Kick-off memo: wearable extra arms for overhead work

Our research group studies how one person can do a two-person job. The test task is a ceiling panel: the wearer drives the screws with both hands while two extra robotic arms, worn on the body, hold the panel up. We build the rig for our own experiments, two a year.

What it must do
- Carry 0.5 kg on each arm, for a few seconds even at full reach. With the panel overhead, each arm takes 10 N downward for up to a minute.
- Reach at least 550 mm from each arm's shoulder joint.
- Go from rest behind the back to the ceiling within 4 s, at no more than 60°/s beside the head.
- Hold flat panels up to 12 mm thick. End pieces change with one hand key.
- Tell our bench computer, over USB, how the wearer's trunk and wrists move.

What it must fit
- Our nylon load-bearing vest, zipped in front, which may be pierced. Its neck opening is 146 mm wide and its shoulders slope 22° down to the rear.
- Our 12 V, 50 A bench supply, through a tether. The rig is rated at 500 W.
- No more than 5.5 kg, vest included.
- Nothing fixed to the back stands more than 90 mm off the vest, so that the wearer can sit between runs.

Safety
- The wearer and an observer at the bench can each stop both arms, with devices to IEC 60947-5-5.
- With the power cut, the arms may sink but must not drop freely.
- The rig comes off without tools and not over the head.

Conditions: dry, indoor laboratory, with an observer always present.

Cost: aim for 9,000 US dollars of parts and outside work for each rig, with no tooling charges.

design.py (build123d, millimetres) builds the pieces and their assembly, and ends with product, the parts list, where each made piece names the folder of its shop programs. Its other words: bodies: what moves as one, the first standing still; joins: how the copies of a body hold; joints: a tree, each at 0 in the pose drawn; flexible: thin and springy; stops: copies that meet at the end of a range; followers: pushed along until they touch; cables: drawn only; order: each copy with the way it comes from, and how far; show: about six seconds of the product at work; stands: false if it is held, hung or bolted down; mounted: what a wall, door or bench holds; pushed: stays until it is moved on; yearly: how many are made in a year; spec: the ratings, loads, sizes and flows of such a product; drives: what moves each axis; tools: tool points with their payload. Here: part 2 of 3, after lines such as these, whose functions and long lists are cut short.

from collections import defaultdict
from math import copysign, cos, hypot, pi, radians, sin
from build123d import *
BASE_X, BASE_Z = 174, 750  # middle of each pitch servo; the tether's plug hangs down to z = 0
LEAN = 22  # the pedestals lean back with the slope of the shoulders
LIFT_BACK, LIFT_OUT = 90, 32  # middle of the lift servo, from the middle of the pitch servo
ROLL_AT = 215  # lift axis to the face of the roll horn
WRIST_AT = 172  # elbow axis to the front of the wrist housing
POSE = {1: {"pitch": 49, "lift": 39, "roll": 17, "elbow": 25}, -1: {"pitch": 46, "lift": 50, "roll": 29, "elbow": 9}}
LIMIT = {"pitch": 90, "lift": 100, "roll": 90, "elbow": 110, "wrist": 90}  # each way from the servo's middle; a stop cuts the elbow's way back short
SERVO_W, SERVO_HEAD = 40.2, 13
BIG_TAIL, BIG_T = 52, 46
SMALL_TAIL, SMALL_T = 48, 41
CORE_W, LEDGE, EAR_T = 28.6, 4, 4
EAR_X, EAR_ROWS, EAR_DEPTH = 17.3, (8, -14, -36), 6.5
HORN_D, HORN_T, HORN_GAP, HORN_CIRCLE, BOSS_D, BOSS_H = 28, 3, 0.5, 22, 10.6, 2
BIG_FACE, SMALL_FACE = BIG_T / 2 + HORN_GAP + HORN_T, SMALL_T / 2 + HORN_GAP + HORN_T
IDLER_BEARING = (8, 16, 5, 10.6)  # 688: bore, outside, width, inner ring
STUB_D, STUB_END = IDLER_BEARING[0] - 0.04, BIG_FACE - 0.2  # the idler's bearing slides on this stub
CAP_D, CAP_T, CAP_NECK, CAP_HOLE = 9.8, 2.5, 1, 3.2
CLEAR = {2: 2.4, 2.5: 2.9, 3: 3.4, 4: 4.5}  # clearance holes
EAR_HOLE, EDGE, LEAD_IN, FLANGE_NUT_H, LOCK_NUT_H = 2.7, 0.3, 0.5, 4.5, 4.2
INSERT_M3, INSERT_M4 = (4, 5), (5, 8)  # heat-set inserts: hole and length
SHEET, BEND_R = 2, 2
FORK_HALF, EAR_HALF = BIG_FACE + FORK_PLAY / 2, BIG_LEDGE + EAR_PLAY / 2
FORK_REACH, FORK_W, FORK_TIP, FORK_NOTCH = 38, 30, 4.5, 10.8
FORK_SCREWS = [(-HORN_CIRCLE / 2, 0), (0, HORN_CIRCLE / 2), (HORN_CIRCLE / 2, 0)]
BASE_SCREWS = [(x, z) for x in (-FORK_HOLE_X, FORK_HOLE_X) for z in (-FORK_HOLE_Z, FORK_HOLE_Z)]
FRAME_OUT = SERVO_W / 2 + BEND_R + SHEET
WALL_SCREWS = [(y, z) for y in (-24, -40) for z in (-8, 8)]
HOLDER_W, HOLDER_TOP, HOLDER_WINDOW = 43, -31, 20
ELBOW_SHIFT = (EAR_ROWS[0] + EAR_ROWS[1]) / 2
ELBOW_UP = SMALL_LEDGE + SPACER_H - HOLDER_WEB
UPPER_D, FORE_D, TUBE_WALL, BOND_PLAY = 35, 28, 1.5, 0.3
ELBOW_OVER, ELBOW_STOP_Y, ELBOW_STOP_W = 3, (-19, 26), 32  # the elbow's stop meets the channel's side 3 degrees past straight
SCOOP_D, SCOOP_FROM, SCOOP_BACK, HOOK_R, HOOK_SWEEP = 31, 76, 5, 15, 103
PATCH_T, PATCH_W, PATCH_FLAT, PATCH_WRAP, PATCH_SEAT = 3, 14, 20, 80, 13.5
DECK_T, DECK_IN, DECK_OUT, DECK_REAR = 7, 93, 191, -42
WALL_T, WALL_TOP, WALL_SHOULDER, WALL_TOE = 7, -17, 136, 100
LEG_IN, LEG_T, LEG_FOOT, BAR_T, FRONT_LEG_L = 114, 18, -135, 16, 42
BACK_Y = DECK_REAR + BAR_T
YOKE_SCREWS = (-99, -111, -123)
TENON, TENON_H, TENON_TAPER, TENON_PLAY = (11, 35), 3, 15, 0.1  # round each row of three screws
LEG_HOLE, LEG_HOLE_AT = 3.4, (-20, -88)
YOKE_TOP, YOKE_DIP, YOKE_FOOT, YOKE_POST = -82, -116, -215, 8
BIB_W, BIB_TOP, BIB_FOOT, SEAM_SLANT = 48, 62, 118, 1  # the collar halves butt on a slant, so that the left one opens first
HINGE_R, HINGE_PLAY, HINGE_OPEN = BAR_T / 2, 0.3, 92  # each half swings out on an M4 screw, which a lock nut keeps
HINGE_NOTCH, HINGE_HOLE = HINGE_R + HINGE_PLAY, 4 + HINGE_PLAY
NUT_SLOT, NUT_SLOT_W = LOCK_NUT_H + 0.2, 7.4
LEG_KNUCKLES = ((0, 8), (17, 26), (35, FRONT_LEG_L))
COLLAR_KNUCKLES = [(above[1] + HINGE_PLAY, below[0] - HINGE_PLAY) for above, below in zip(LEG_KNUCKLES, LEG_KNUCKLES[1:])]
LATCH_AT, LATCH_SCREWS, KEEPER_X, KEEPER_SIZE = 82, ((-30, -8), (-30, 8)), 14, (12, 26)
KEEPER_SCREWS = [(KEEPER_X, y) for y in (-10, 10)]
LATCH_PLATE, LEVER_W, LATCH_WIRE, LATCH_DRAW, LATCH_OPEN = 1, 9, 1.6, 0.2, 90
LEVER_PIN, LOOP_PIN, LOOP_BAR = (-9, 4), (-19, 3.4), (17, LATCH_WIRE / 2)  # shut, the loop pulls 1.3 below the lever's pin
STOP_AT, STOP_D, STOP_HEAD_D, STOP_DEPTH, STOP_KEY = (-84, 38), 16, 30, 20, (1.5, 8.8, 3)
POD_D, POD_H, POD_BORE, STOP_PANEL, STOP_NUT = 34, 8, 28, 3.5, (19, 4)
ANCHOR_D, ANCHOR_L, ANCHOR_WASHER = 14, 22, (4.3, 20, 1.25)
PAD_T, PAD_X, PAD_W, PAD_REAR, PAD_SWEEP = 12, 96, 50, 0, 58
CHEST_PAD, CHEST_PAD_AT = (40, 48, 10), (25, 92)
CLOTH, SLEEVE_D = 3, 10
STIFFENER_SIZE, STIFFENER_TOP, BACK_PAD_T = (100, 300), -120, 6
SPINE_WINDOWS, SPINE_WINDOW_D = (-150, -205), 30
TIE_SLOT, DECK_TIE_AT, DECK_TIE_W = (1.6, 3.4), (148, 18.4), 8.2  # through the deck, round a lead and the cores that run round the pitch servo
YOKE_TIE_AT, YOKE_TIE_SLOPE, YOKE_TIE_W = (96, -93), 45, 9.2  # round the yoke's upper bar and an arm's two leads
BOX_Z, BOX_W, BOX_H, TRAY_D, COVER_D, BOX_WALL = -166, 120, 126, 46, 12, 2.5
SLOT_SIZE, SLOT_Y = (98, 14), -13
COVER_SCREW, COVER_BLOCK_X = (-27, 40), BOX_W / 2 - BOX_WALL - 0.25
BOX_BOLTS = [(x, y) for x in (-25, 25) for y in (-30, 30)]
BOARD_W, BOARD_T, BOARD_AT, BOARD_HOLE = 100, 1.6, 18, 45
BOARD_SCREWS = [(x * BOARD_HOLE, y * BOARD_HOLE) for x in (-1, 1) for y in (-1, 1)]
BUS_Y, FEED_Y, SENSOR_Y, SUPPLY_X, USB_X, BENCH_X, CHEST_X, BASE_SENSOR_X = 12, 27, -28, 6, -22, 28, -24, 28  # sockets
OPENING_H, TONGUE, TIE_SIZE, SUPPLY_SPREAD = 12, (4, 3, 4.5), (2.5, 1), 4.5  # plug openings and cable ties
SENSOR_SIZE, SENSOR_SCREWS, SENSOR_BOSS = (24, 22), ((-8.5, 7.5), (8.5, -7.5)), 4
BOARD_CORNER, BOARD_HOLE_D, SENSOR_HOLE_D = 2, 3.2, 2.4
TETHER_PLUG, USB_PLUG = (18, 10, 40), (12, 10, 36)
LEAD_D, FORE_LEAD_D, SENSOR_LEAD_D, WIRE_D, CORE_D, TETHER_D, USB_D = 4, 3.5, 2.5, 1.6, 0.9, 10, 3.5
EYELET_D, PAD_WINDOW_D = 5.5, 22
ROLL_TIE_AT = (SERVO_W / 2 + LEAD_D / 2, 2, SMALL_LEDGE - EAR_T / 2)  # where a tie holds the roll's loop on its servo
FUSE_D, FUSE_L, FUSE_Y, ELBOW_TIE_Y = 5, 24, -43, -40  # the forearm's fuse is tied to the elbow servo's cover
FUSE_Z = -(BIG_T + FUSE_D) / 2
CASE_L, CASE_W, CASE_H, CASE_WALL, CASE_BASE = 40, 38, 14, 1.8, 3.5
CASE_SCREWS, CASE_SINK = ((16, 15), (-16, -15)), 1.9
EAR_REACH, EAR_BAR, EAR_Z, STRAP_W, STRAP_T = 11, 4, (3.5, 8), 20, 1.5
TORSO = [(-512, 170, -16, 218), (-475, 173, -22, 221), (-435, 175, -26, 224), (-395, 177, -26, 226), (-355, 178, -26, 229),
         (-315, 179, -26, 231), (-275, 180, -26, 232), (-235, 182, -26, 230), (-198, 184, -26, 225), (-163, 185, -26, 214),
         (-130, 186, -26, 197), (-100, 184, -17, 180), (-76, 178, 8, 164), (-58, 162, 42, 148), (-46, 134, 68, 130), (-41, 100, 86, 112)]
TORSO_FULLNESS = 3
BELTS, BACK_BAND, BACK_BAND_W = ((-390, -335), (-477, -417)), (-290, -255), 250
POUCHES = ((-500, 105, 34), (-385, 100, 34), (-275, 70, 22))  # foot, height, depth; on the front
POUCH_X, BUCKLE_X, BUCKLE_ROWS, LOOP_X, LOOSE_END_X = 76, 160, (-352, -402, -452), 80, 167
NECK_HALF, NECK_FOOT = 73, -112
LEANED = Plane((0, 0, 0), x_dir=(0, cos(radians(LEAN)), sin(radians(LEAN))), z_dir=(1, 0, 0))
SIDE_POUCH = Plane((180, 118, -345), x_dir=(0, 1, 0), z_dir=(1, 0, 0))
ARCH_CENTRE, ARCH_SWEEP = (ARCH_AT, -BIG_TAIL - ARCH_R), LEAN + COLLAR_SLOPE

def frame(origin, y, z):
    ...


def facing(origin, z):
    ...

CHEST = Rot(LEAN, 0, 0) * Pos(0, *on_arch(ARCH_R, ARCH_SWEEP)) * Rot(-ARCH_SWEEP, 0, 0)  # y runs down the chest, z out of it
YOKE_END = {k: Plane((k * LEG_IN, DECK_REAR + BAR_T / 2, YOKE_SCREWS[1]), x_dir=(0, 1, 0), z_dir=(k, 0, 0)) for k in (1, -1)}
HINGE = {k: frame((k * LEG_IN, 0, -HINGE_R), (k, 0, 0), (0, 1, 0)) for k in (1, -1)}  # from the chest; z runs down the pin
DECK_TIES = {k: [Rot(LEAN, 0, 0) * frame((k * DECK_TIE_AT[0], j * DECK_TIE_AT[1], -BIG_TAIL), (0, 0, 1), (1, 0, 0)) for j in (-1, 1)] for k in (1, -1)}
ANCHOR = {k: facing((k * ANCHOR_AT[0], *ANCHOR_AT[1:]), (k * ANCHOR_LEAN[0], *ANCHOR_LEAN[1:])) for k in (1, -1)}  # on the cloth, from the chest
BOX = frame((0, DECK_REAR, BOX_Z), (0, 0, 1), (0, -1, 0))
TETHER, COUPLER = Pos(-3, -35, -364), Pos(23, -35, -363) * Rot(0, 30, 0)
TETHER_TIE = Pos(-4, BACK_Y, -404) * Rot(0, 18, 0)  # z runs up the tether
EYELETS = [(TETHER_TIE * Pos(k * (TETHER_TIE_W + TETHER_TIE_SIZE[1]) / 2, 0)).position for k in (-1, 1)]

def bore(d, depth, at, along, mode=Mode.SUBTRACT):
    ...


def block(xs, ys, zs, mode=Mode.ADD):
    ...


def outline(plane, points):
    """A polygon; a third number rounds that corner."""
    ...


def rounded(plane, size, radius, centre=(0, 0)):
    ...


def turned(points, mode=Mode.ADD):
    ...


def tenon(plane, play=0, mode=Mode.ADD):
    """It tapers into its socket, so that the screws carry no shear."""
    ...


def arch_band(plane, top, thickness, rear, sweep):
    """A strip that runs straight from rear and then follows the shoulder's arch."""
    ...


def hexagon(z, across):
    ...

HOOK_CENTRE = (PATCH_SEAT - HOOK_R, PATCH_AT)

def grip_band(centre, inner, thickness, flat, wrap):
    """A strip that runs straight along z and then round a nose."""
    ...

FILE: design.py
def make_patch_grip():
    with BuildPart() as grip:
        extrude(grip_band(HOOK_CENTRE, HOOK_R, PATCH_T, PATCH_FLAT, PATCH_WRAP), PATCH_W / 2, both=True)
    return grip.part


# ---- Collar frame
def knuckles(chest, side, toward, spans):
    """Round in front, so that the collar half swings out; the heel behind stops it when shut."""
    section = [(-HINGE_NOTCH, 0), (HINGE_R, 0, HINGE_R), (HINGE_R, -HINGE_R - 1), (HINGE_NOTCH, -BAR_T), (-HINGE_NOTCH, -BAR_T)]
    pin = Plane(chest * HINGE[side])
    for top, foot in spans:
        extrude(outline(Plane(chest * Location(Plane.XZ.offset(-top))), [(side * LEG_IN + toward * p[0], *p[1:]) for p in section]), foot - top, dir=pin.z_dir)
    bore(HINGE_HOLE, FRONT_LEG_L + 4, pin.offset(FRONT_LEG_L).origin, -pin.z_dir)


def make_right_pedestal():
    """An arch over the shoulder, with two walls for the pitch servo and a leg at each end."""
    leaned = Rot(LEAN, 0, 0)
    with BuildPart() as pedestal:
        extrude(arch_band(LEANED.offset(DECK_IN), 0, DECK_T, -80, ARCH_SWEEP), DECK_OUT - DECK_IN, dir=(1, 0, 0))
        plan = [(DECK_IN, DECK_REAR + 7, 6), (LEG_IN - 4, DECK_REAR, 10), (LEG_IN + LEG_T + 8, DECK_REAR, 20), (DECK_OUT, DECK_REAR + 13, 12),
                (DECK_OUT, 115, 70), (LEG_IN + LEG_T + 8, 185), (DECK_IN, 185)]
        extrude(outline(Plane.XY, plan), 200, both=True, mode=Mode.INTERSECT)
        wall = [(WALL_TOE, -BIG_TAIL - 1), (DECK_OUT, -BIG_TAIL - 1), (DECK_OUT, WALL_TOP, 2), (WALL_SHOULDER, WALL_TOP, 6), (WALL_TOE, -BIG_TAIL + 1)]
        for u in (-FRAME_OUT, FRAME_OUT + WALL_T):
            extrude(outline(Plane(leaned * Location(Plane.XZ.offset(-u))), wall), WALL_T, dir=-LEANED.x_dir)
        # lead-in for the servo's side frames
        mouth = [(k * (FRAME_OUT + wider), WALL_TOP - lower) for k, wider, lower in ((1, 0, 1), (1, 1, 0), (-1, 1, 0), (-1, 0, 1))]
        extrude(outline(LEANED, mouth), DECK_OUT, dir=(1, 0, 0), mode=Mode.SUBTRACT)
        leg = [(DECK_REAR, -77), (DECK_REAR, LEG_FOOT, 3), (DECK_REAR + 22, LEG_FOOT, 6), (DECK_REAR + 22, -104, 40), (10, -62), (10, -56)]
        extrude(outline(Plane.YZ.offset(LEG_IN), leg), LEG_T, dir=(1, 0, 0))
        flare = [(LEG_IN + LEG_T + x, *rest) for x, *rest in ((-1, -77), (12, -77), (12, -79), (0.1, -82, 10), (0.1, -93), (-1, -93))]
        extrude(outline(Plane.XZ.offset(-DECK_REAR - 1), flare), 32, dir=LEANED.x_dir)
        # the front leg carries the collar's hinge, a slot for its nut, and a post to the vest
        inner, outer = LEG_IN + HINGE_NOTCH, LEG_IN + LEG_T
        gusset = [(-16, -DECK_T), (-6, -BAR_T, 6), (0, -BAR_T), (0, -DECK_T)]
        extrude(outline(Plane(CHEST * Location(Plane.YZ.offset(outer))), gusset), LEG_T + HINGE_NOTCH, dir=(-1, 0, 0))
        extrude(outline(Plane(CHEST), [(inner, 0), (outer, 0), (outer, FRONT_LEG_L, 4), (inner, FRONT_LEG_L)]), BAR_T, dir=-Plane(CHEST).z_dir)
        anchor = Plane(CHEST * ANCHOR[1])
        bore(ANCHOR_D, ANCHOR_L, anchor.origin, anchor.z_dir, Mode.ADD)
        bore(*INSERT_M4, anchor.origin, anchor.z_dir)
        bore(4, INSERT_M4[1] + 2, anchor.origin, anchor.z_dir)
        knuckles(CHEST, 1, -1, LEG_KNUCKLES)
        flat, corner = NUT_SLOT_W / 2, NUT_SLOT_W / 2 / cos(pi / 6)
        slot = [(corner, 0), (corner / 2, flat), (-BAR_T, flat), (-BAR_T, -flat), (corner / 2, -flat)]
        extrude(outline(Plane(CHEST * HINGE[1]), slot), NUT_SLOT, dir=Plane(CHEST).y_dir, mode=Mode.SUBTRACT)
        tenon(YOKE_END[1], TENON_PLAY, Mode.SUBTRACT)
        bore(LEG_HOLE, LEG_T, (LEG_IN, *LEG_HOLE_AT), (1, 0, 0))
        for z in YOKE_SCREWS:
            bore(CLEAR[4], LEG_T, (LEG_IN, DECK_REAR + BAR_T / 2, z), (1, 0, 0))
        for v, x in WALL_SCREWS:
            bore(CLEAR[3], 80, (leaned * Pos(BASE_X + x, -40, v)).position, LEANED.x_dir)
        # two slots for each cable tie
        with Locations(*[tie * Pos(k * (DECK_TIE_W + TIE_SLOT[0]) / 2, -DECK_T / 2) for tie in DECK_TIES[1] for k in (-1, 1)]):
            Box(TIE_SLOT[0], DECK_T, TIE_SLOT[1], mode=Mode.SUBTRACT)
    return pedestal.part


def make_left_pedestal():
    with BuildPart() as pedestal:
        mirror(make_right_pedestal(), Plane.YZ)
    return pedestal.part


TENON_SCREWS = [(0, z - YOKE_SCREWS[1], TENON_H) for z in YOKE_SCREWS]


def make_yoke():
    post = LEG_IN - YOKE_POST
    with BuildPart() as yoke:
        with BuildSketch(Plane.XZ.offset(-BACK_Y)) as side:
            with BuildLine():
                RadiusArc((0, YOKE_DIP), (post, YOKE_TOP), -182)
                Polyline((post, YOKE_TOP), (LEG_IN, YOKE_TOP), (LEG_IN, LEG_FOOT), (96, LEG_FOOT))
                RadiusArc((96, LEG_FOOT), (42, YOKE_FOOT), -110)
                Polyline((42, YOKE_FOOT), (0, YOKE_FOOT), (0, YOKE_DIP))
            make_face()
            add(outline(Plane.XY, [(post, -92, 2), (post, -127, 2), (93, -127), (64, -146, 2), (64, -113, 2)]), mode=Mode.SUBTRACT)
            mirror(about=Plane.YZ)
        extrude(amount=BAR_T)
        for end in YOKE_END.values():
            tenon(end)
            for seat in map(end.from_local_coords, TENON_SCREWS):
                bore(*INSERT_M4, seat, -end.z_dir)
                bore(4, TENON_H + YOKE_POST, seat, -end.z_dir)
        for x, z in BOX_BOLTS:
            bore(CLEAR[4], BAR_T, (x, DECK_REAR, BOX_Z + z), (0, 1, 0))
        extrude(rounded(Plane.XZ.offset(-BACK_Y), (60, 40), 6, (0, BOX_Z)), BAR_T, mode=Mode.SUBTRACT)
    return yoke.part


def collar_half(side, screws):
    """The front face is z = 0, and y runs down the chest."""
    edge = LEG_IN - HINGE_NOTCH
    shape = [(edge, 1), (edge, FRONT_LEG_L + 4, 4), (BIB_W, 76, 6), (BIB_W, BIB_FOOT, 3), (-SEAM_SLANT, BIB_FOOT), (-SEAM_SLANT, BIB_TOP), (42, BIB_TOP - 8, 70), (96, 1, 10)]
    extrude(outline(Plane.XY, [(side * p[0], *p[1:]) for p in shape]), BAR_T, dir=(0, 0, -1))
    beyond = -3 * side * SEAM_SLANT
    extrude(outline(Plane.XZ, [(SEAM_SLANT, 0), (-SEAM_SLANT, -BAR_T), (beyond, -BAR_T), (beyond, 0)]), BIB_FOOT, dir=(0, 1, 0), mode=Mode.SUBTRACT)
    knuckles(Location(), side, side, COLLAR_KNUCKLES)
    for x, y in screws:
        bore(2.3, 11, (x, LATCH_AT + y, 0), (0, 0, -1))


def make_right_collar():
    with BuildPart() as collar:
        collar_half(1, KEEPER_SCREWS)
        # the keeper is let in, so that the latch's loop slides off it
        extrude(rounded(Plane.XY, [size + HINGE_PLAY for size in KEEPER_SIZE], 3, (KEEPER_X, LATCH_AT)), -LATCH_PLATE, mode=Mode.SUBTRACT)
    return collar.part


def make_left_collar():
    with BuildPart() as collar:
        collar_half(-1, LATCH_SCREWS)
        # the stop button stands on a pod, which hides its terminals and takes a socket for its nut
        (x, y), (wide, reach, _) = STOP_AT, STOP_KEY
        bore(POD_D, POD_H, (x, y, 0), (0, 0, 1), Mode.ADD)
        chamfer(collar.edges().group_by(Axis.Z)[-1], 1)
        bore(STOP_D + 0.2, POD_H, (x, y, 0), (0, 0, 1))
        block((x - wide / 2 - 0.1, x + wide / 2 + 0.1), (y, y + reach + 0.2), (0, POD_H), Mode.SUBTRACT)
        bore(POD_BORE, POD_H + BAR_T, (x, y, POD_H - STOP_PANEL), (0, 0, -1))
    return collar.part


def make_latch():
    """The base of an over-centre draw latch, with the lever's pin."""
    x, z = LEVER_PIN
    with BuildPart() as latch:
        extrude(rounded(Plane.XY, (32, 23), 3, (-19, 0)), LATCH_PLATE)
        extrude(outline(Plane.XZ, [(x - 2.5, 0), (x + 2.5, 0), (x + 2.5, z + 2.5, 2.4), (x - 2.5, z + 2.5, 2.4)]), LEVER_W / 2 - LATCH_PLATE - 0.1, both=True)
        bore(2.4, LEVER_W, (x, -LEVER_W / 2, z), (0, 1, 0), Mode.ADD)
        with Locations(*LATCH_SCREWS):
            Hole(1.6)
    return latch.part


def make_latch_lever():
    """Shut, its cheeks lie on the base; open, its nose does."""
    nose, top, inside = LEVER_PIN[0] + LEVER_PIN[1] - LATCH_PLATE, 8, LEVER_W / 2 - LATCH_PLATE
    with BuildPart() as lever:
        side = [(-40, 5), (-26, 4), (-24, LATCH_PLATE), (-20, LATCH_PLATE), (nose - 0.2, LATCH_PLATE + 0.3, 2.8), (nose, top), (-26, top, 6), (-40, 6.5)]
        extrude(outline(Plane.XZ, side), LEVER_W / 2, both=True)
        block((-26, 0), (-inside, inside), (0, top - LATCH_PLATE), Mode.SUBTRACT)
        for (x, z), d in ((LEVER_PIN, 2.5), (LOOP_PIN, LATCH_WIRE + 0.1)):
            bore(d, LEVER_W, (x, -LEVER_W / 2, z), (0, 1, 0))
    return lever.part


def make_latch_loop():
    """Spring wire, stretched on the keeper's hook, and a little more as the lever passes its centre."""
    start, end = (Vector(x, 0, z) for x, z in (LOOP_PIN, LOOP_BAR))
    plane = Plane((start + end) / 2, x_dir=end - start, z_dir=(end - start).cross(Vector(0, 1, 0)))
    with BuildPart() as loop:
        with BuildSketch(Plane.XZ):
            with Locations(LOOP_PIN):
                Circle(LATCH_WIRE / 2)
        sweep(path=rounded(plane, ((end - start).length, LEVER_W + 3), 1.5).wire())
    return loop.part


def make_keeper():
    throat = LOOP_BAR[0] - LATCH_WIRE / 2 + LATCH_DRAW
    with BuildPart() as keeper:
        extrude(rounded(Plane.XY, KEEPER_SIZE, 3, (KEEPER_X, 0)), -LATCH_PLATE)
        extrude(outline(Plane.XZ, [(10, 0), (throat, 0), (throat, 1.6), (throat + 2, 2.6), (throat + 2, 5, 1), (13, 5, 2)]), 4, both=True)
        with Locations(*KEEPER_SCREWS):
            Hole(1.6)
    return keeper.part


def make_stop_button():
    head, (wide, reach, long) = STOP_HEAD_D / 2, STOP_KEY
    with BuildPart() as button:
        turned([(0, -STOP_DEPTH), (7, -STOP_DEPTH), (7, -10), (STOP_D / 2, -10), (STOP_D / 2, 0), (11, 0), (11, 4), (8, 5), (8, 10), (head, 11), (head, 17, 3), (6, 20, 20), (0, 20)])
        block((-wide / 2, wide / 2), (0, reach), (-long, 0))
    return button.part


def make_stop_nut():
    with BuildPart() as nut:
        extrude(hexagon(0, STOP_NUT[0]), -STOP_NUT[1])
        Hole(STOP_D / 2)
    return nut.part


def make_shoulder_pad():
    with BuildPart() as pad:
        extrude(arch_band(Plane.YZ, DECK_T, PAD_T, PAD_REAR, PAD_SWEEP), PAD_W / 2, both=True)
    return pad.part


def make_chest_pad():
    with BuildPart() as pad:
        extrude(rounded(Plane.XY, CHEST_PAD[:2], 4), CHEST_PAD[2])
    return pad.part


def spine_plate(thickness, hole):
    """In the box's x and y; z runs toward the wearer's back from thickness to 0."""
    half, top = STIFFENER_SIZE[0] / 2, STIFFENER_TOP - BOX_Z
    foot = top - STIFFENER_SIZE[1]
    side = [(half - 15, foot, 15), (half, -60, 60), (half, top, 12)]
    extrude(outline(Plane.XY, side + [(-p[0], *p[1:]) for p in reversed(side)]), thickness, dir=(0, 0, 1))
    with Locations(*BOX_BOLTS):
        Hole(hole / 2)
    with Locations(*[(0, y) for y in SPINE_WINDOWS]):
        Hole(SPINE_WINDOW_D / 2)


def make_stiffener():
    with BuildPart() as plate:
        spine_plate(SHEET, CLEAR[4])
        with Locations(*[(eyelet.X, eyelet.Z - BOX_Z) for eyelet in EYELETS]):
            Hole(EYELET_D / 2)
    return plate.part


def make_back_pad():
    with BuildPart() as pad:
        spine_plate(BACK_PAD_T, 11)
        with Locations((TETHER_TIE.position.X, TETHER_TIE.position.Z - BOX_Z)):
            Hole(PAD_WINDOW_D / 2)
    return pad.part


# ---- Back box and boards
SOCKET_Z = BOARD_AT + BOARD_T + 4
BASE_SENSOR = Pos(0, 0, BOX_WALL + SENSOR_BOSS) * Rot(0, 0, -90)
WRIST_SENSOR = Pos(3, 0, CASE_BASE + SENSOR_BOSS)
TONGUE_Z = BOARD_AT + BOARD_T - 0.1
BOX_TIES = [frame((k * (BOX_W / 2 - BOX_WALL), y, TONGUE_Z), (0, 0, 1), (-k, 0, 0)) for k in (-1, 1) for y in (BUS_Y, FEED_Y, SENSOR_Y)]
BOX_TIES += [frame((x, k * (BOX_H / 2 - BOX_WALL), TONGUE_Z), (0, 0, 1), (0, -k, 0))
             for x, k in ((CHEST_X, 1), (SUPPLY_X - SUPPLY_SPREAD, -1), (SUPPLY_X + SUPPLY_SPREAD, -1), (BENCH_X, -1))]
YOKE_TIES = {k: frame((k * YOKE_TIE_AT[0], DECK_REAR, YOKE_TIE_AT[1]), (0, -1, 0), (k * cos(radians(YOKE_TIE_SLOPE)), 0, sin(radians(YOKE_TIE_SLOPE)))) for k in (1, -1)}


def tongue(at):
    """A lead is tied down on it; the barb keeps the tie on."""
    wide, high, long = TONGUE
    neck = TIE_SIZE[0] + 0.7
    extrude(outline(Plane(at * Location(Plane.YZ)), [(0, 0), (0, long), (-high - 1.2, long), (-high - 1.2, neck), (-high, neck), (-high, 0)]), wide / 2, both=True)


def make_tie(size, wide, behind, room, at=0):
    """Closed round what lies behind y = 0 and the leads that lie before it; the band's middle is z = at."""
    band, thick = size
    with BuildPart() as tie:
        for grow, mode in ((thick, Mode.ADD), (0, Mode.SUBTRACT)):
            x, top, r = wide / 2 + grow, room + grow, 1.7 + grow
            extrude(outline(Plane.XY.offset(at), [(-x, -behind - grow), (x, -behind - grow), (x, top, r), (-x, top, r)]), band / 2, both=True, mode=mode)
        block((-band / 2, band / 2), (room + thick, room + 3 * thick), (at - band / 2, at + band / 2))
    return tie.part


def make_servo_tie(hull, head):
    """Pulled tight round a servo and the lead that lies on it; its head stands on the flank at (x, y)."""
    (band, thick), (x, y) = TIE_SIZE, head
    with BuildPart() as tie:
        with BuildSketch():
            add(outline(Plane.XY, hull))
            offset(amount=thick)
            add(outline(Plane.XY, hull), mode=Mode.SUBTRACT)
        extrude(amount=band / 2, both=True)
        block((x, x + copysign(3 * thick, x)), (y - band / 2, y + band / 2), (-band / 2, band / 2))
    return tie.part


def make_roll_tie():
    half, core, (x, y, _) = SERVO_W / 2, CORE_W / 2, ROLL_TIE_AT
    flank = [(half, EAR_ROWS[2] - 4, 2), (core, -SMALL_TAIL, 1)]
    hull = [(-half, SERVO_HEAD, 4), (half - 1, SERVO_HEAD, 4), (x + LEAD_D / 2, y + 1), (x + LEAD_D / 2, y - 1), *flank, *[(-p[0], *p[1:]) for p in reversed(flank)]]
    return make_servo_tie(hull, (-half, y))


def make_elbow_tie():
    half, leg = HOLDER_W / 2, EAR_HALF + SHEET
    flank = [(CORE_W / 2, BIG_T / 2), (half, leg), (half, -leg), (1, FUSE_Z - FUSE_D / 2)]
    return make_servo_tie(flank + [(-x, y) for x, y in reversed(flank)], (half, leg / 2))


def make_forearm_fuse():
    """A wire-ended fuse in the lead, under a glue-lined sleeve that is shrunk on both jackets."""
    end = FUSE_L / 2
    with BuildPart() as fuse:
        turned([(0, -end), (LEAD_D / 2, -end), (FUSE_D / 2, 3 - end), (FUSE_D / 2, end - 3), (FORE_LEAD_D / 2, end), (0, end)])
    return fuse.part


def sensor_bosses(board):
    for x, y in SENSOR_SCREWS:
        seat = (board * Pos(x, y)).position
        bore(5.5, SENSOR_BOSS, seat, (0, 0, -1), Mode.ADD)
        bore(1.7, 5.5, seat, (0, 0, -1))

def make_back_box():
    with BuildPart() as box:
        extrude(rounded(Plane.XY, (BOX_W, BOX_H), 3), TRAY_D)
        extrude(rounded(Plane.XY.offset(BOX_WALL), (BOX_W - 2 * BOX_WALL, BOX_H - 2 * BOX_WALL), 1), TRAY_D, mode=Mode.SUBTRACT)
        for x, y in BOARD_SCREWS:
            bore(9, BOARD_AT, (x, y, 0), (0, 0, 1), Mode.ADD)
            bore(*INSERT_M3, (x, y, BOARD_AT), (0, 0, -1))
            bore(3, 8, (x, y, BOARD_AT), (0, 0, -1))
        sensor_bosses(BASE_SENSOR)
        for x, y in BOX_BOLTS:
            bore(CLEAR[4], BOX_WALL, (x, y, 0), (0, 0, 1))
        # openings that pass the plugs
        for k in (-1, 1):
            bore(CLEAR[4], BOX_WALL, (k * BOX_W / 2, *COVER_SCREW), (-k, 0, 0))
            for y, wide in ((BUS_Y, 12), (FEED_Y, 12), (SENSOR_Y, 14)):
                extrude(rounded(Plane.YZ.offset(k * BOX_W / 2), (wide, OPENING_H), 1.5, (y, TONGUE_Z + OPENING_H / 2)), BOX_WALL, dir=(-k, 0, 0), mode=Mode.SUBTRACT)
        for x, wide, k in ((SUPPLY_X, 22, -1), (USB_X, 14, -1), (BENCH_X, 10, -1), (CHEST_X, 10, 1)):
            extrude(rounded(Plane.ZX.offset(k * BOX_H / 2), (OPENING_H, wide), 1.5, (TONGUE_Z - (x == USB_X) + OPENING_H / 2, x)), BOX_WALL, dir=(0, -k, 0), mode=Mode.SUBTRACT)
        for at in BOX_TIES:
            tongue(at)
    return box.part


def make_box_cover():
    inside, (y, z) = COVER_BLOCK_X, COVER_SCREW
    with BuildPart() as cover:
        extrude(rounded(Plane.XY.offset(TRAY_D), (BOX_W, BOX_H), 3), COVER_D)
        fillet(cover.edges().group_by(Axis.Z)[-1], 1.5)
        extrude(rounded(Plane.XY.offset(TRAY_D - 3), (BOX_W - 2 * BOX_WALL - 0.6, BOX_H - 2 * BOX_WALL - 0.6), 1.5), 3)
        chamfer(cover.edges().group_by(Axis.Z)[0], LEAD_IN)
        extrude(rounded(Plane.XY.offset(TRAY_D - 3), (BOX_W - 9.2, BOX_H - 9.2), 1), COVER_D + 3 - BOX_WALL, mode=Mode.SUBTRACT)
        extrude(rounded(Plane.XY.offset(TRAY_D), SLOT_SIZE, 1, (0, SLOT_Y)), COVER_D, mode=Mode.SUBTRACT)
        for k in (-1, 1):
            block((k * inside, k * (inside - 8)), (y - 6, y + 6), (z - 6, TRAY_D + COVER_D - 1))
            bore(*INSERT_M4, (k * inside, y, z), (-k, 0, 0))
    return cover.part


def make_power_board():
    with BuildPart() as board:
        extrude(rounded(Plane.XY, (BOARD_W, BOARD_W), BOARD_CORNER), BOARD_T)
        with Locations(*BOARD_SCREWS):
            Hole(BOARD_HOLE_D / 2)
    return board.part


def make_sensor_board():
    with BuildPart() as board:
        extrude(rounded(Plane.XY, SENSOR_SIZE, BOARD_CORNER), BOARD_T)
        with Locations(*SENSOR_SCREWS):
            Hole(SENSOR_HOLE_D / 2)
    return board.part


def make_inline_plug(wide, thick, length):
    """A mated plug and socket in a lead; the socket's flange hangs on the vest's keeper."""
    with BuildPart() as plug:
        Box(wide, thick, length)
        chamfer(plug.edges().filter_by(Axis.Y), 1.5)
        block((-wide / 2 - 1.5, wide / 2 + 1.5), (-thick / 2, thick / 2), (-0.5, 2))
        block((-wide, wide), (-thick, 0.5 - thick / 2), (-12.3, -11.7), Mode.SUBTRACT)
    return plug.part


# ---- Wrist units
WRIST_LEAD_Z = CASE_BASE + SENSOR_BOSS + BOARD_T + 2
WRIST_TIE = frame((CASE_WALL + 1.8 - CASE_L / 2, 0, WRIST_LEAD_Z - 2), (0, 0, 1), (1, 0, 0))
EAR_END = CASE_W / 2 + EAR_REACH


def make_wrist_base():
    with BuildPart() as base:
        extrude(rounded(Plane.XY, (CASE_L, CASE_W), 4), CASE_BASE)
        sensor_bosses(WRIST_SENSOR)
        root = WRIST_TIE.position
        block((root.X - 1.5, root.X), (-TONGUE[0] / 2, TONGUE[0] / 2), (CASE_BASE, root.Z))
        tongue(WRIST_TIE)
        for x, y in CASE_SCREWS:
            bore(2.5, CASE_BASE, (x, y, 0), (0, 0, 1))
            bore(4.8, CASE_SINK, (x, y, 0), (0, 0, 1))
    return base.part


def make_wrist_case():
    top = CASE_BASE + CASE_H
    with BuildPart() as case:
        extrude(rounded(Plane.XY.offset(CASE_BASE), (CASE_L, CASE_W), 4), CASE_H)
        fillet(case.edges().group_by(Axis.Z)[-1], 2)
        extrude(rounded(Plane.XY.offset(EAR_Z[0]), (STRAP_W + 8, 2 * EAR_END), 1.5), EAR_Z[1] - EAR_Z[0])
        extrude(rounded(Plane.XY, (CASE_L - 2 * CASE_WALL, CASE_W - 2 * CASE_WALL), 2.2), top - CASE_WALL, mode=Mode.SUBTRACT)
        for k in (-1, 1):
            block((-STRAP_W / 2 - 0.5, STRAP_W / 2 + 0.5), (k * (CASE_W / 2 + 2), k * (EAR_END - EAR_BAR)), EAR_Z, Mode.SUBTRACT)
        for x, y in CASE_SCREWS:
            bore(5.6, CASE_H - 1, (x, y, CASE_BASE), (0, 0, 1), Mode.ADD)
            bore(1.7, 6.5, (x, y, CASE_BASE), (0, 0, 1))
        block((-CASE_L / 2, CASE_WALL - CASE_L / 2), (-2.5, 2.5), (CASE_BASE, WRIST_LEAD_Z + 2.5), Mode.SUBTRACT)
        block((-9, -2), (9, 12), (top - CASE_WALL, top), Mode.SUBTRACT)
    return case.part


def make_wrist_strap():
    """An elastic band whose ends are sewn round the case's ears."""
    with BuildPart() as strap:
        with BuildSketch(Plane.YZ):
            with Locations((0, -14)):
                Ellipse(32.5, 35)
                Ellipse(32.5 - STRAP_T, 35 - STRAP_T, mode=Mode.SUBTRACT)
            with Locations((0, EAR_Z[0])):
                Rectangle(80, 40, align=(Align.CENTER, Align.MIN), mode=Mode.SUBTRACT)
            with Locations(*[(k * (EAR_END - EAR_BAR / 2), sum(EAR_Z) / 2) for k in (-1, 1)]):
                RectangleRounded(EAR_BAR + 2 * STRAP_T, EAR_Z[1] - EAR_Z[0] + 2 * STRAP_T, STRAP_T)
                Rectangle(EAR_BAR, EAR_Z[1] - EAR_Z[0], mode=Mode.SUBTRACT)
        extrude(amount=STRAP_W / 2, both=True)
    return strap.part


# ---- Vest
def girth(z, half, back, front):
    """A full oval in four quarters."""
    middle, deep, quarters = (back + front) / 2, (front - back) / 2, []
    rays = [(cos(k * pi / 12), sin(k * pi / 12)) for k in range(7)]
    reach = [(abs(u) ** TORSO_FULLNESS + v ** TORSO_FULLNESS) ** (-1 / TORSO_FULLNESS) for u, v in rays]
    for i, j, order in ((1, 1, 1), (-1, 1, -1), (-1, -1, 1), (1, -1, -1)):
        points = [Vector(i * half * u * r, middle + j * deep * v * r, z) for (u, v), r in zip(rays, reach)]
        ends = [Vector(0, j * deep * pi / 12, 0) * order, Vector(-i * half * pi / 12, 0, 0) * order]
        quarters.append(Edge.make_spline(points[::order], ends[::order], parameters=list(range(7)), scale=False))
    return Face(Wire(quarters))


def torso(inset):
    """The vest's outside, or the room that lies inset within it."""
    sections = []
    for k, (z, half, back, front) in enumerate(TORSO):
        below, above = TORSO[max(k - 1, 0)], TORSO[min(k + 1, len(TORSO) - 1)]
        rise, run = above[0] - below[0], max((below[3] - below[2] - above[3] + above[2]) / 2, 0)
        side, down = inset * rise / hypot(rise, run), inset * (run / hypot(rise, run) if k else 1)
        sections.append(girth(z - down, half - inset, back + side, front - side))
    return Solid.make_loft([s.outer_wire() for s in sections])


def row_at(z):
    below, above = next((a, b) for a, b in zip(TORSO, TORSO[1:]) if a[0] <= z <= b[0])
    return [u + (v - u) * (z - below[0]) / (above[0] - below[0]) for u, v in zip(below, above)]


def on_vest(x, z, way):
    """The plane that touches the vest at x and z, on its front (way 1) or back (-1)."""
    _, half, back, front = row_at(z)
    depth = lambda u: (front - back) / 2 * (1 - abs(u / half) ** TORSO_FULLNESS) ** (1 / TORSO_FULLNESS)
    normal = Vector(depth(x - 0.5) - depth(x + 0.5), way, 0)
    return Plane((x, (back + front) / 2 + way * depth(x), z), x_dir=Vector(0, 0, 1).cross(normal), z_dir=normal)


def pillow(plane, size, depth, radius):
    with BuildPart() as soft:
        with Locations(plane):
            Box(*size, 2 * depth)
        fillet(soft.edges(), radius)
    return soft.part


def back_band():
    _, half, back, front = row_at(sum(BACK_BAND) / 2)
    with BuildPart() as band:
        extrude(girth(BACK_BAND[0], half + 2, back - 2, front), BACK_BAND[1] - BACK_BAND[0], dir=(0, 0, 1))
        block((-BACK_BAND_W / 2, BACK_BAND_W / 2), (back - 2, 20), BACK_BAND, Mode.INTERSECT)
    return band.part


def make_vest():
    """A load-bearing vest: back and front panels, a webbing band, two waist belts with side buckles, a zip and pouches."""
    with BuildPart() as vest:
        add(torso(0))
        rooms = [pillow(SIDE_POUCH.offset(12), (56, 82), 8, 7)]
        for low, high in BELTS:
            _, half, back, front = row_at((low + high) / 2)
            extrude(girth(low, half + 4, back - 4, front + 3), high - low, dir=(0, 0, 1))
        add(back_band())
        for k in (-1, 1):
            for foot, high, deep in POUCHES:
                add(pillow(on_vest(k * POUCH_X, foot + high / 2, 1), (104, high), deep, 13))
                add(pillow(on_vest(k * POUCH_X, foot + high - 19, 1), (110, 44), deep + 3, 12))
                rooms.append(pillow(on_vest(k * POUCH_X, foot + high / 2, 1).offset(deep / 2 + 1), (100, high - 4), deep / 2 - 3, deep / 2 - 5))
            for z in BUCKLE_ROWS:
                add(pillow(on_vest(k * BUCKLE_X, z, -1), (42, 30), 10, 3))
        add(pillow(SIDE_POUCH, (70, 96), 24, 20))
        extrude(outline(Plane.YZ, [(200, -505), (222, -505), (230, -470), (235, -330), (235, -250), (228, -200), (200, -200)]), 6, both=True)
        # elastic keepers hold the tether's plugs on the upper belt
        for at, (wide, thick, _) in ((TETHER, TETHER_PLUG), (COUPLER, USB_PLUG)):
            with Locations(at * Pos(0, 1, -4)):
                Box(wide + 3, thick + 5, 7)
            with Locations(at):
                Box(wide - 0.4, thick - 0.4, 20, mode=Mode.SUBTRACT)
        add([torso(CLOTH), *rooms], mode=Mode.SUBTRACT)
        armhole = [(168, -20), (168, -80, 30), (146, -125, 60), (146, -295, 80), (130, -334)]
        for k in (-1, 1):
            extrude(outline(Plane.XZ.offset(-30), [(k * p[0], *p[1:]) for p in armhole + [(230, -334), (230, -20)]]), 110, dir=(0, -1, 0), mode=Mode.SUBTRACT)
            extrude(outline(Plane.XZ.offset(-30), [(k * p[0], *p[1:]) for p in armhole[:3] + [(146, -290, 30), (230, -290), (230, -20)]]), 270, dir=(0, 1, 0), mode=Mode.SUBTRACT)
            extrude(outline(Plane.YZ.offset(k * 150), [(25, -333), (50, -333, 30), (86, -285), (25, -285)]), 80, dir=(k, 0, 0), mode=Mode.SUBTRACT)
            extrude(outline(Plane.XZ.offset(-130), [(k * p[0], *p[1:]) for p in [(96, -520), (108, -480, 8), (230, -480), (230, -520)]]), 200, dir=(0, -1, 0), mode=Mode.SUBTRACT)
        extrude(outline(Plane.XZ, [(-NECK_HALF, -20), (-NECK_HALF, NECK_FOOT, 45), (NECK_HALF, NECK_FOOT, 45), (NECK_HALF, -20)]), 300, both=True, mode=Mode.SUBTRACT)
        for k in (-1, 1):
            # belt loops, and the loose ends of the side straps
            extrude(rounded(on_vest(k * LOOP_X, -505, -1).offset(-2.5), (24, 82), 3, (0, -31)), 3.5)
            extrude(rounded(on_vest(k * LOOSE_END_X, -465, -1).offset(1), (25, 165), 3, (0, -65)), 4)
        for x, z in BOX_BOLTS:
            bore(SLEEVE_D + 0.5, 20, (x, BACK_Y - 10, BOX_Z + z), (0, 1, 0))
        for anchor in (Plane(CHEST * at) for at in ANCHOR.values()):
            bore(SLEEVE_D + 0.5, 2 * CLOTH, anchor.offset(1).origin, -anchor.z_dir)
        for eyelet in EYELETS:
            bore(EYELET_D, 3 * CLOTH, eyelet - (0, CLOTH, 0), (0, 1, 0))
    return vest.part


# ---- Where each copy sits, on which body, and in which order it goes in
PLACES, BODIES, JOINS, ORDER, JOINTS, STOPS, DRIVES, TOOLS, CABLES = defaultdict(list), defaultdict(list, frame=[]), [], [], [], [], [], [], []
MOUNT = Pos(0, 0, BASE_Z)
X, Y, Z = Vector(1, 0, 0), Vector(0, 1, 0), Vector(0, 0, 1)


def point(at, p=(0, 0, 0)):
    return [round(v, 3) for v in (at * Pos(*p)).position]


def way(at, direction):
    return [round(v, 6) for v in ((at * Pos(*direction)).position - at.position).normalized()]


def put(piece, body, at):
    PLACES[piece].append(at)
    BODIES[body].append(f"{piece}-{len(PLACES[piece])}")
    return BODIES[body][-1]


def step(copies, at, direction=Z, travel=30):
    return {"put": copies if isinstance(copies, list) else [copies], "from": way(at, direction), "travel": travel}


def fasten(piece, body, at, seats, direction, travel=20):
    """One step: a screw or nut on each seat, put in from direction."""
    # machine screws that have no lock nut go in with threadlocker
    return step([put(piece, body, at * facing(seat, direction)) for seat in seats], at, direction, travel)


def inserts(piece, host, body, at, seats, direction):
    pressed = fasten(piece, body, at, seats, direction, 10)
    JOINS.extend([copy, host, "press"] for copy in pressed["put"])
    return pressed


def group(name, steps):
    ORDER.append({"group": name, "steps": steps})
    return "@" + name


def bearing(name, inner_body, outer_body, at):
    # one ring of each is pressed, on a k5 shaft or in an N7 bore that is drawn at the ring's own size
    return [put(f"{name} inner ring", inner_body, at), put(f"{name} outer ring", outer_body, at)]


def servo(kind, joint, fixed, moving, at, output):
    """A servo with its plugs; the large one takes an idler. Gives its case, horn and steps."""
    face = FORK_HALF if kind == "Large" else SMALL_FACE
    case, horn = put(f"{kind} servo", fixed, at), put(f"{kind} servo horn", moving, output * Pos(0, 0, face))
    steps = [{"put": [case, horn]}]
    for side in (at, at * Rot(0, 180, 0)):
        plug = put("Servo plug", fixed, side)
        JOINS.append([plug, case, "press"])  # a friction lock, pulled by hand
        steps.append(step(plug, side, X, 12))
    if kind == "Large":
        rear, turning = at * Rot(0, 180, 0) * Pos(0, 0, STUB_END), output * Rot(0, 180, 0) * Pos(0, 0, face)
        idler, rings = put("Idler", moving, turning), bearing("Idler bearing", fixed, moving, turning * Pos(0, 0, -IDLER_BEARING[2]))
        JOINS.append([rings[1], idler, "press"])
        steps += [step(group(f"{joint} idler", [{"put": [idler]}, step(rings, rear, Z, 10)]), rear, Z, 12), step(put("Idler cap", fixed, rear), rear, Z, 8),
                  fasten("Button screw M3x8", fixed, rear, [(0, 0, CAP_T)], Z)]
    return case, horn, steps


def fork_screws(body, at, sheet=SHEET):
    # a fork takes the horn's torque by friction: its screws are class 10.9, zinc plated, and tightened to 0.9 N m
    return [fasten(f"Screw M2.5x{sheet + HORN_T}", body, at, [(x, y, k * (FORK_HALF + sheet)) for x, y in FORK_SCREWS], k * Z) for k in (1, -1)]


def cross_bolts(body, tube, side, heights):
    return [fasten("Screw M4x45", body, tube, [(-side * UPPER_D / 2, 0, z) for z in heights], -side * X, 50),
            fasten("Lock nut M4", body, tube, [(side * UPPER_D / 2, 0, z) for z in heights], side * X, 10)]


def plug_on_fork(piece, body, fork, at):
    """A printed plug with its inserts, screwed to the base of a hinge bracket."""
    plug = put(piece, body, at)
    return plug, [{"put": [plug]}, inserts("Insert M3", plug, body, at, [(x, y, 0) for x, y in BASE_SCREWS], -Z), step(put("Hinge bracket", body, fork), fork, -Y, 15),
                  fasten("Screw M3x6", body, fork, [(x, FORK_REACH - SHEET, z) for x, z in BASE_SCREWS], -Y)]


def hinge(body, fixed, at, axis, swing, **words):
    """One that is worked by hand; it has the name of the body that it moves."""
    JOINTS.append({"name": body, "type": "hinge", "on": fixed, "moves": body, "at": point(at), "axis": way(at, axis), "range": list(swing), **words})


def sensor(at):
    return [step(put("Sensor board", "frame", at), at), fasten("Tapping screw 2.2x6.5", "frame", at, [(x, y, BOARD_T) for x, y in SENSOR_SCREWS], Z)]


def ties(host, places, piece="Cable tie", body="frame"):
    tied = [put(piece, body, at) for at in places]
    JOINS.extend([copy, host, "tie"] for copy in tied)
    return {"put": tied, "in_place": "tied"}


def arm_frames(s):
    """Each servo's case and output, from the shoulder out."""
    q, f, fork = POSE[s], {}, Pos(0, 0, BIG_FACE - FORK_HALF)  # each fork lies against its horn
    f["pitch case"] = MOUNT * Rot(LEAN, 0, 0) * frame((s * BASE_X, 0, 0), Z, s * X)
    f["pitch"] = f["pitch case"] * Rot(0, 0, s * q["pitch"]) * fork
    f["lift case"] = f["pitch"] * frame((0, LIFT_BACK, LIFT_OUT), Z, Y)
    f["lift"] = f["lift case"] * Rot(0, 0, s * q["lift"]) * fork
    f["roll"] = f["lift"] * frame((0, ROLL_AT + SMALL_FACE, 0), -s * X, -Y)
    f["roll case"] = f["roll"] * Rot(0, 0, -s * q["roll"])
    f["elbow case"] = f["roll case"] * frame((0, ELBOW_SHIFT, -ELBOW_UP), -Z, -Y)
    f["elbow"] = f["elbow case"] * Rot(0, 0, -s * q["elbow"]) * fork
    f["wrist"] = f["elbow"] * frame((0, WRIST_AT, 0), -s * X, Y)
    return f


ARM = {s: arm_frames(s) for s in POSE}
SIDES = {1: "right", -1: "left"}
LINKS = {s: ["frame", *(f"{name} {link}" for link in ("shoulder", "upper arm", "elbow block", "forearm", "tool"))] for s, name in SIDES.items()}


def place_harness():
    box = MOUNT * BOX
    vest, yoke, tray = put("Vest", "frame", MOUNT), put("Yoke", "frame", MOUNT), put("Back box", "frame", box)
    spine = box * Pos(0, 0, -BAR_T - CLOTH - SHEET)
    plate, pad = put("Stiffener", "frame", spine), put("Back pad", "frame", spine * Pos(0, 0, -BACK_PAD_T))
    JOINS.append([pad, plate, "glue"])
    yoke_steps = [{"put": [yoke]}] + [inserts("Insert M4", yoke, "frame", MOUNT * end.location, TENON_SCREWS, Z) for end in YOKE_END.values()]
    tray_steps = [{"put": [tray]}, inserts("Insert M3", tray, "frame", box, [(x, y, BOARD_AT) for x, y in BOARD_SCREWS], Z), *sensor(box * BASE_SENSOR)]
    return [{"put": [vest]}, {"put": [group("stiffener", [{"put": [plate]}, step(pad, box, -Z)])], "path": [[0, 60, 0], [0, 0, -450]]},
            fasten("Button screw M4x30", "frame", spine, [(x, y, 0) for x, y in BOX_BOLTS], -Z, 45),
            fasten("Vest sleeve", "frame", spine, [(x, y, SHEET) for x, y in BOX_BOLTS], Z, 35), step(group("yoke", yoke_steps), box, Z, 40), step(group("box", tray_steps), box, Z, 40),
            fasten("Flange nut M4", "frame", box, [(x, y, BOX_WALL) for x, y in BOX_BOLTS], Z, 50)]


def place_pedestal(s):
    name, f, chest = SIDES[s], ARM[s], MOUNT * CHEST
    at = f["pitch case"]
    case, horn, steps = servo("Large", f"{name} pitch", "frame", LINKS[s][1], at, f["pitch"])
    sides = (at, at * Rot(0, 180, 0))
    for side in sides:
        bracket = put("Side frame", "frame", side)
        nuts = inserts("Clinch nut M3", bracket, "frame", side, [(FRAME_OUT - SHEET, y, z) for y, z in WALL_SCREWS], -X)
        steps.append(step(group(bracket, [{"put": [bracket]}, nuts]), side, X, 15))
        steps += [fasten("Screw M2.5x6", "frame", side, [(EAR_X, y, k * (EAR_HALF + SHEET)) for y in EAR_ROWS[1:]], k * Z) for k in (1, -1)]
    pedestal = put(f"{name.title()} pedestal", "frame", MOUNT)
    pad = put("Shoulder pad", "frame", MOUNT * Rot(LEAN, 0, 0) * Pos(s * (PAD_X + PAD_W / 2), 0, 0))
    rear, anchor, pin = MOUNT * YOKE_END[s].location, chest * ANCHOR[s], chest * HINGE[s]
    steps = [{"put": [pedestal]}, inserts("Insert M4", pedestal, "frame", anchor, [(0, 0, 0)], -Z), step(pad, MOUNT, -Z, 40), step(group(f"{name} pitch servo", steps), at, Y, 50),
             *(fasten("Button screw M3x12", "frame", side, [(FRAME_OUT + WALL_T, y, z) for y, z in WALL_SCREWS], X) for side in sides),
             ties(pedestal, [MOUNT * tie for tie in DECK_TIES[s]], "Deck tie")]
    half = f"{name} collar"
    collar = put(f"{name.title()} collar", half, chest)
    bib_pad = put("Chest pad", half, chest * Pos(s * CHEST_PAD_AT[0], CHEST_PAD_AT[1], -BAR_T - CHEST_PAD[2]))
    JOINS.extend([[pad, pedestal, "glue"], [bib_pad, collar, "glue"]])
    collar_steps = [{"put": [collar]}, step(bib_pad, chest, -Z)]
    if s < 0:
        stop = chest * Pos(*STOP_AT, POD_H)
        collar_steps += [step(put("Stop button", half, stop), stop), step(put("Stop button ring", half, stop * Pos(0, 0, -STOP_PANEL)), stop, -Z)]
    drive(s, "pitch", case, horn)
    # with the latch thrown, the left half opens and then the right; that leaves 186 mm between the pedestals, and the unzipped vest comes off backward
    first = {"latch lever": LATCH_OPEN, **({"left collar": HINGE_OPEN} if s > 0 else {})}
    hinge(half, "frame", pin, s * Z, (0, HINGE_OPEN), after=first, holds_by=["Latch loop-1", "Latch keeper-1"])
    STOPS.extend({"joint": half, "at": angle, "between": [collar, pedestal]} for angle in (0, HINGE_OPEN))
    steps += [step(put("Lock nut M4", "frame", pin * Pos(0, 0, NUT_SLOT) * Rot(180, 0, 0)), chest, -Z, 20), step(group(f"{half} half", collar_steps), chest, Z, 30),
              fasten("Screw M4x45", "frame", pin, [(0, 0, FRONT_LEG_L)], Z, 50)]
    return [{"put": [group(f"{name} pedestal", steps)], "path": [[s * (TENON_H + 1), 0, 0], [0, 100, 150]]},
            fasten("Screw M4x25", "frame", rear, [(x, y, LEG_T) for x, y, _ in TENON_SCREWS], Z, 30),
            *(fasten(piece, "frame", anchor, [(0, 0, -depth)], -Z) for piece, depth in (("Vest sleeve", 0), ("Vest washer", CLOTH), ("Button screw M4x12", CLOTH + ANCHOR_WASHER[2])))]


def drive(s, joint, case, output):
    k, f, angle = list(LIMIT).index(joint), ARM[s], POSE[s].get(joint, 0)
    hand = s if joint in ("pitch", "lift") else -s
    peak, speed = {"roll": (6, 370), "wrist": (2.5, 330)}.get(joint, (8.4, 270))
    name = f"{SIDES[s]} {joint}"
    JOINTS.append({"name": name, "type": "hinge", "on": LINKS[s][k], "moves": LINKS[s][k + 1], "at": point(f[joint]), "axis": way(f[joint], hand * Z),
                   "range": [-(ELBOW_OVER if joint == "elbow" else LIMIT[joint]) - angle, LIMIT[joint] - angle]})
    # peak is the stall torque, of which the roll's current limit leaves 5.1 N m; the servos' maker allows a fifth of it for steady work, and they hold half of it for a minute or so
    DRIVES.append({"joint": name, "by": [case, output], "rated": round(peak / 5, 2), "peak": 5.1 if joint == "roll" else peak, "speed": speed, "brake": False})
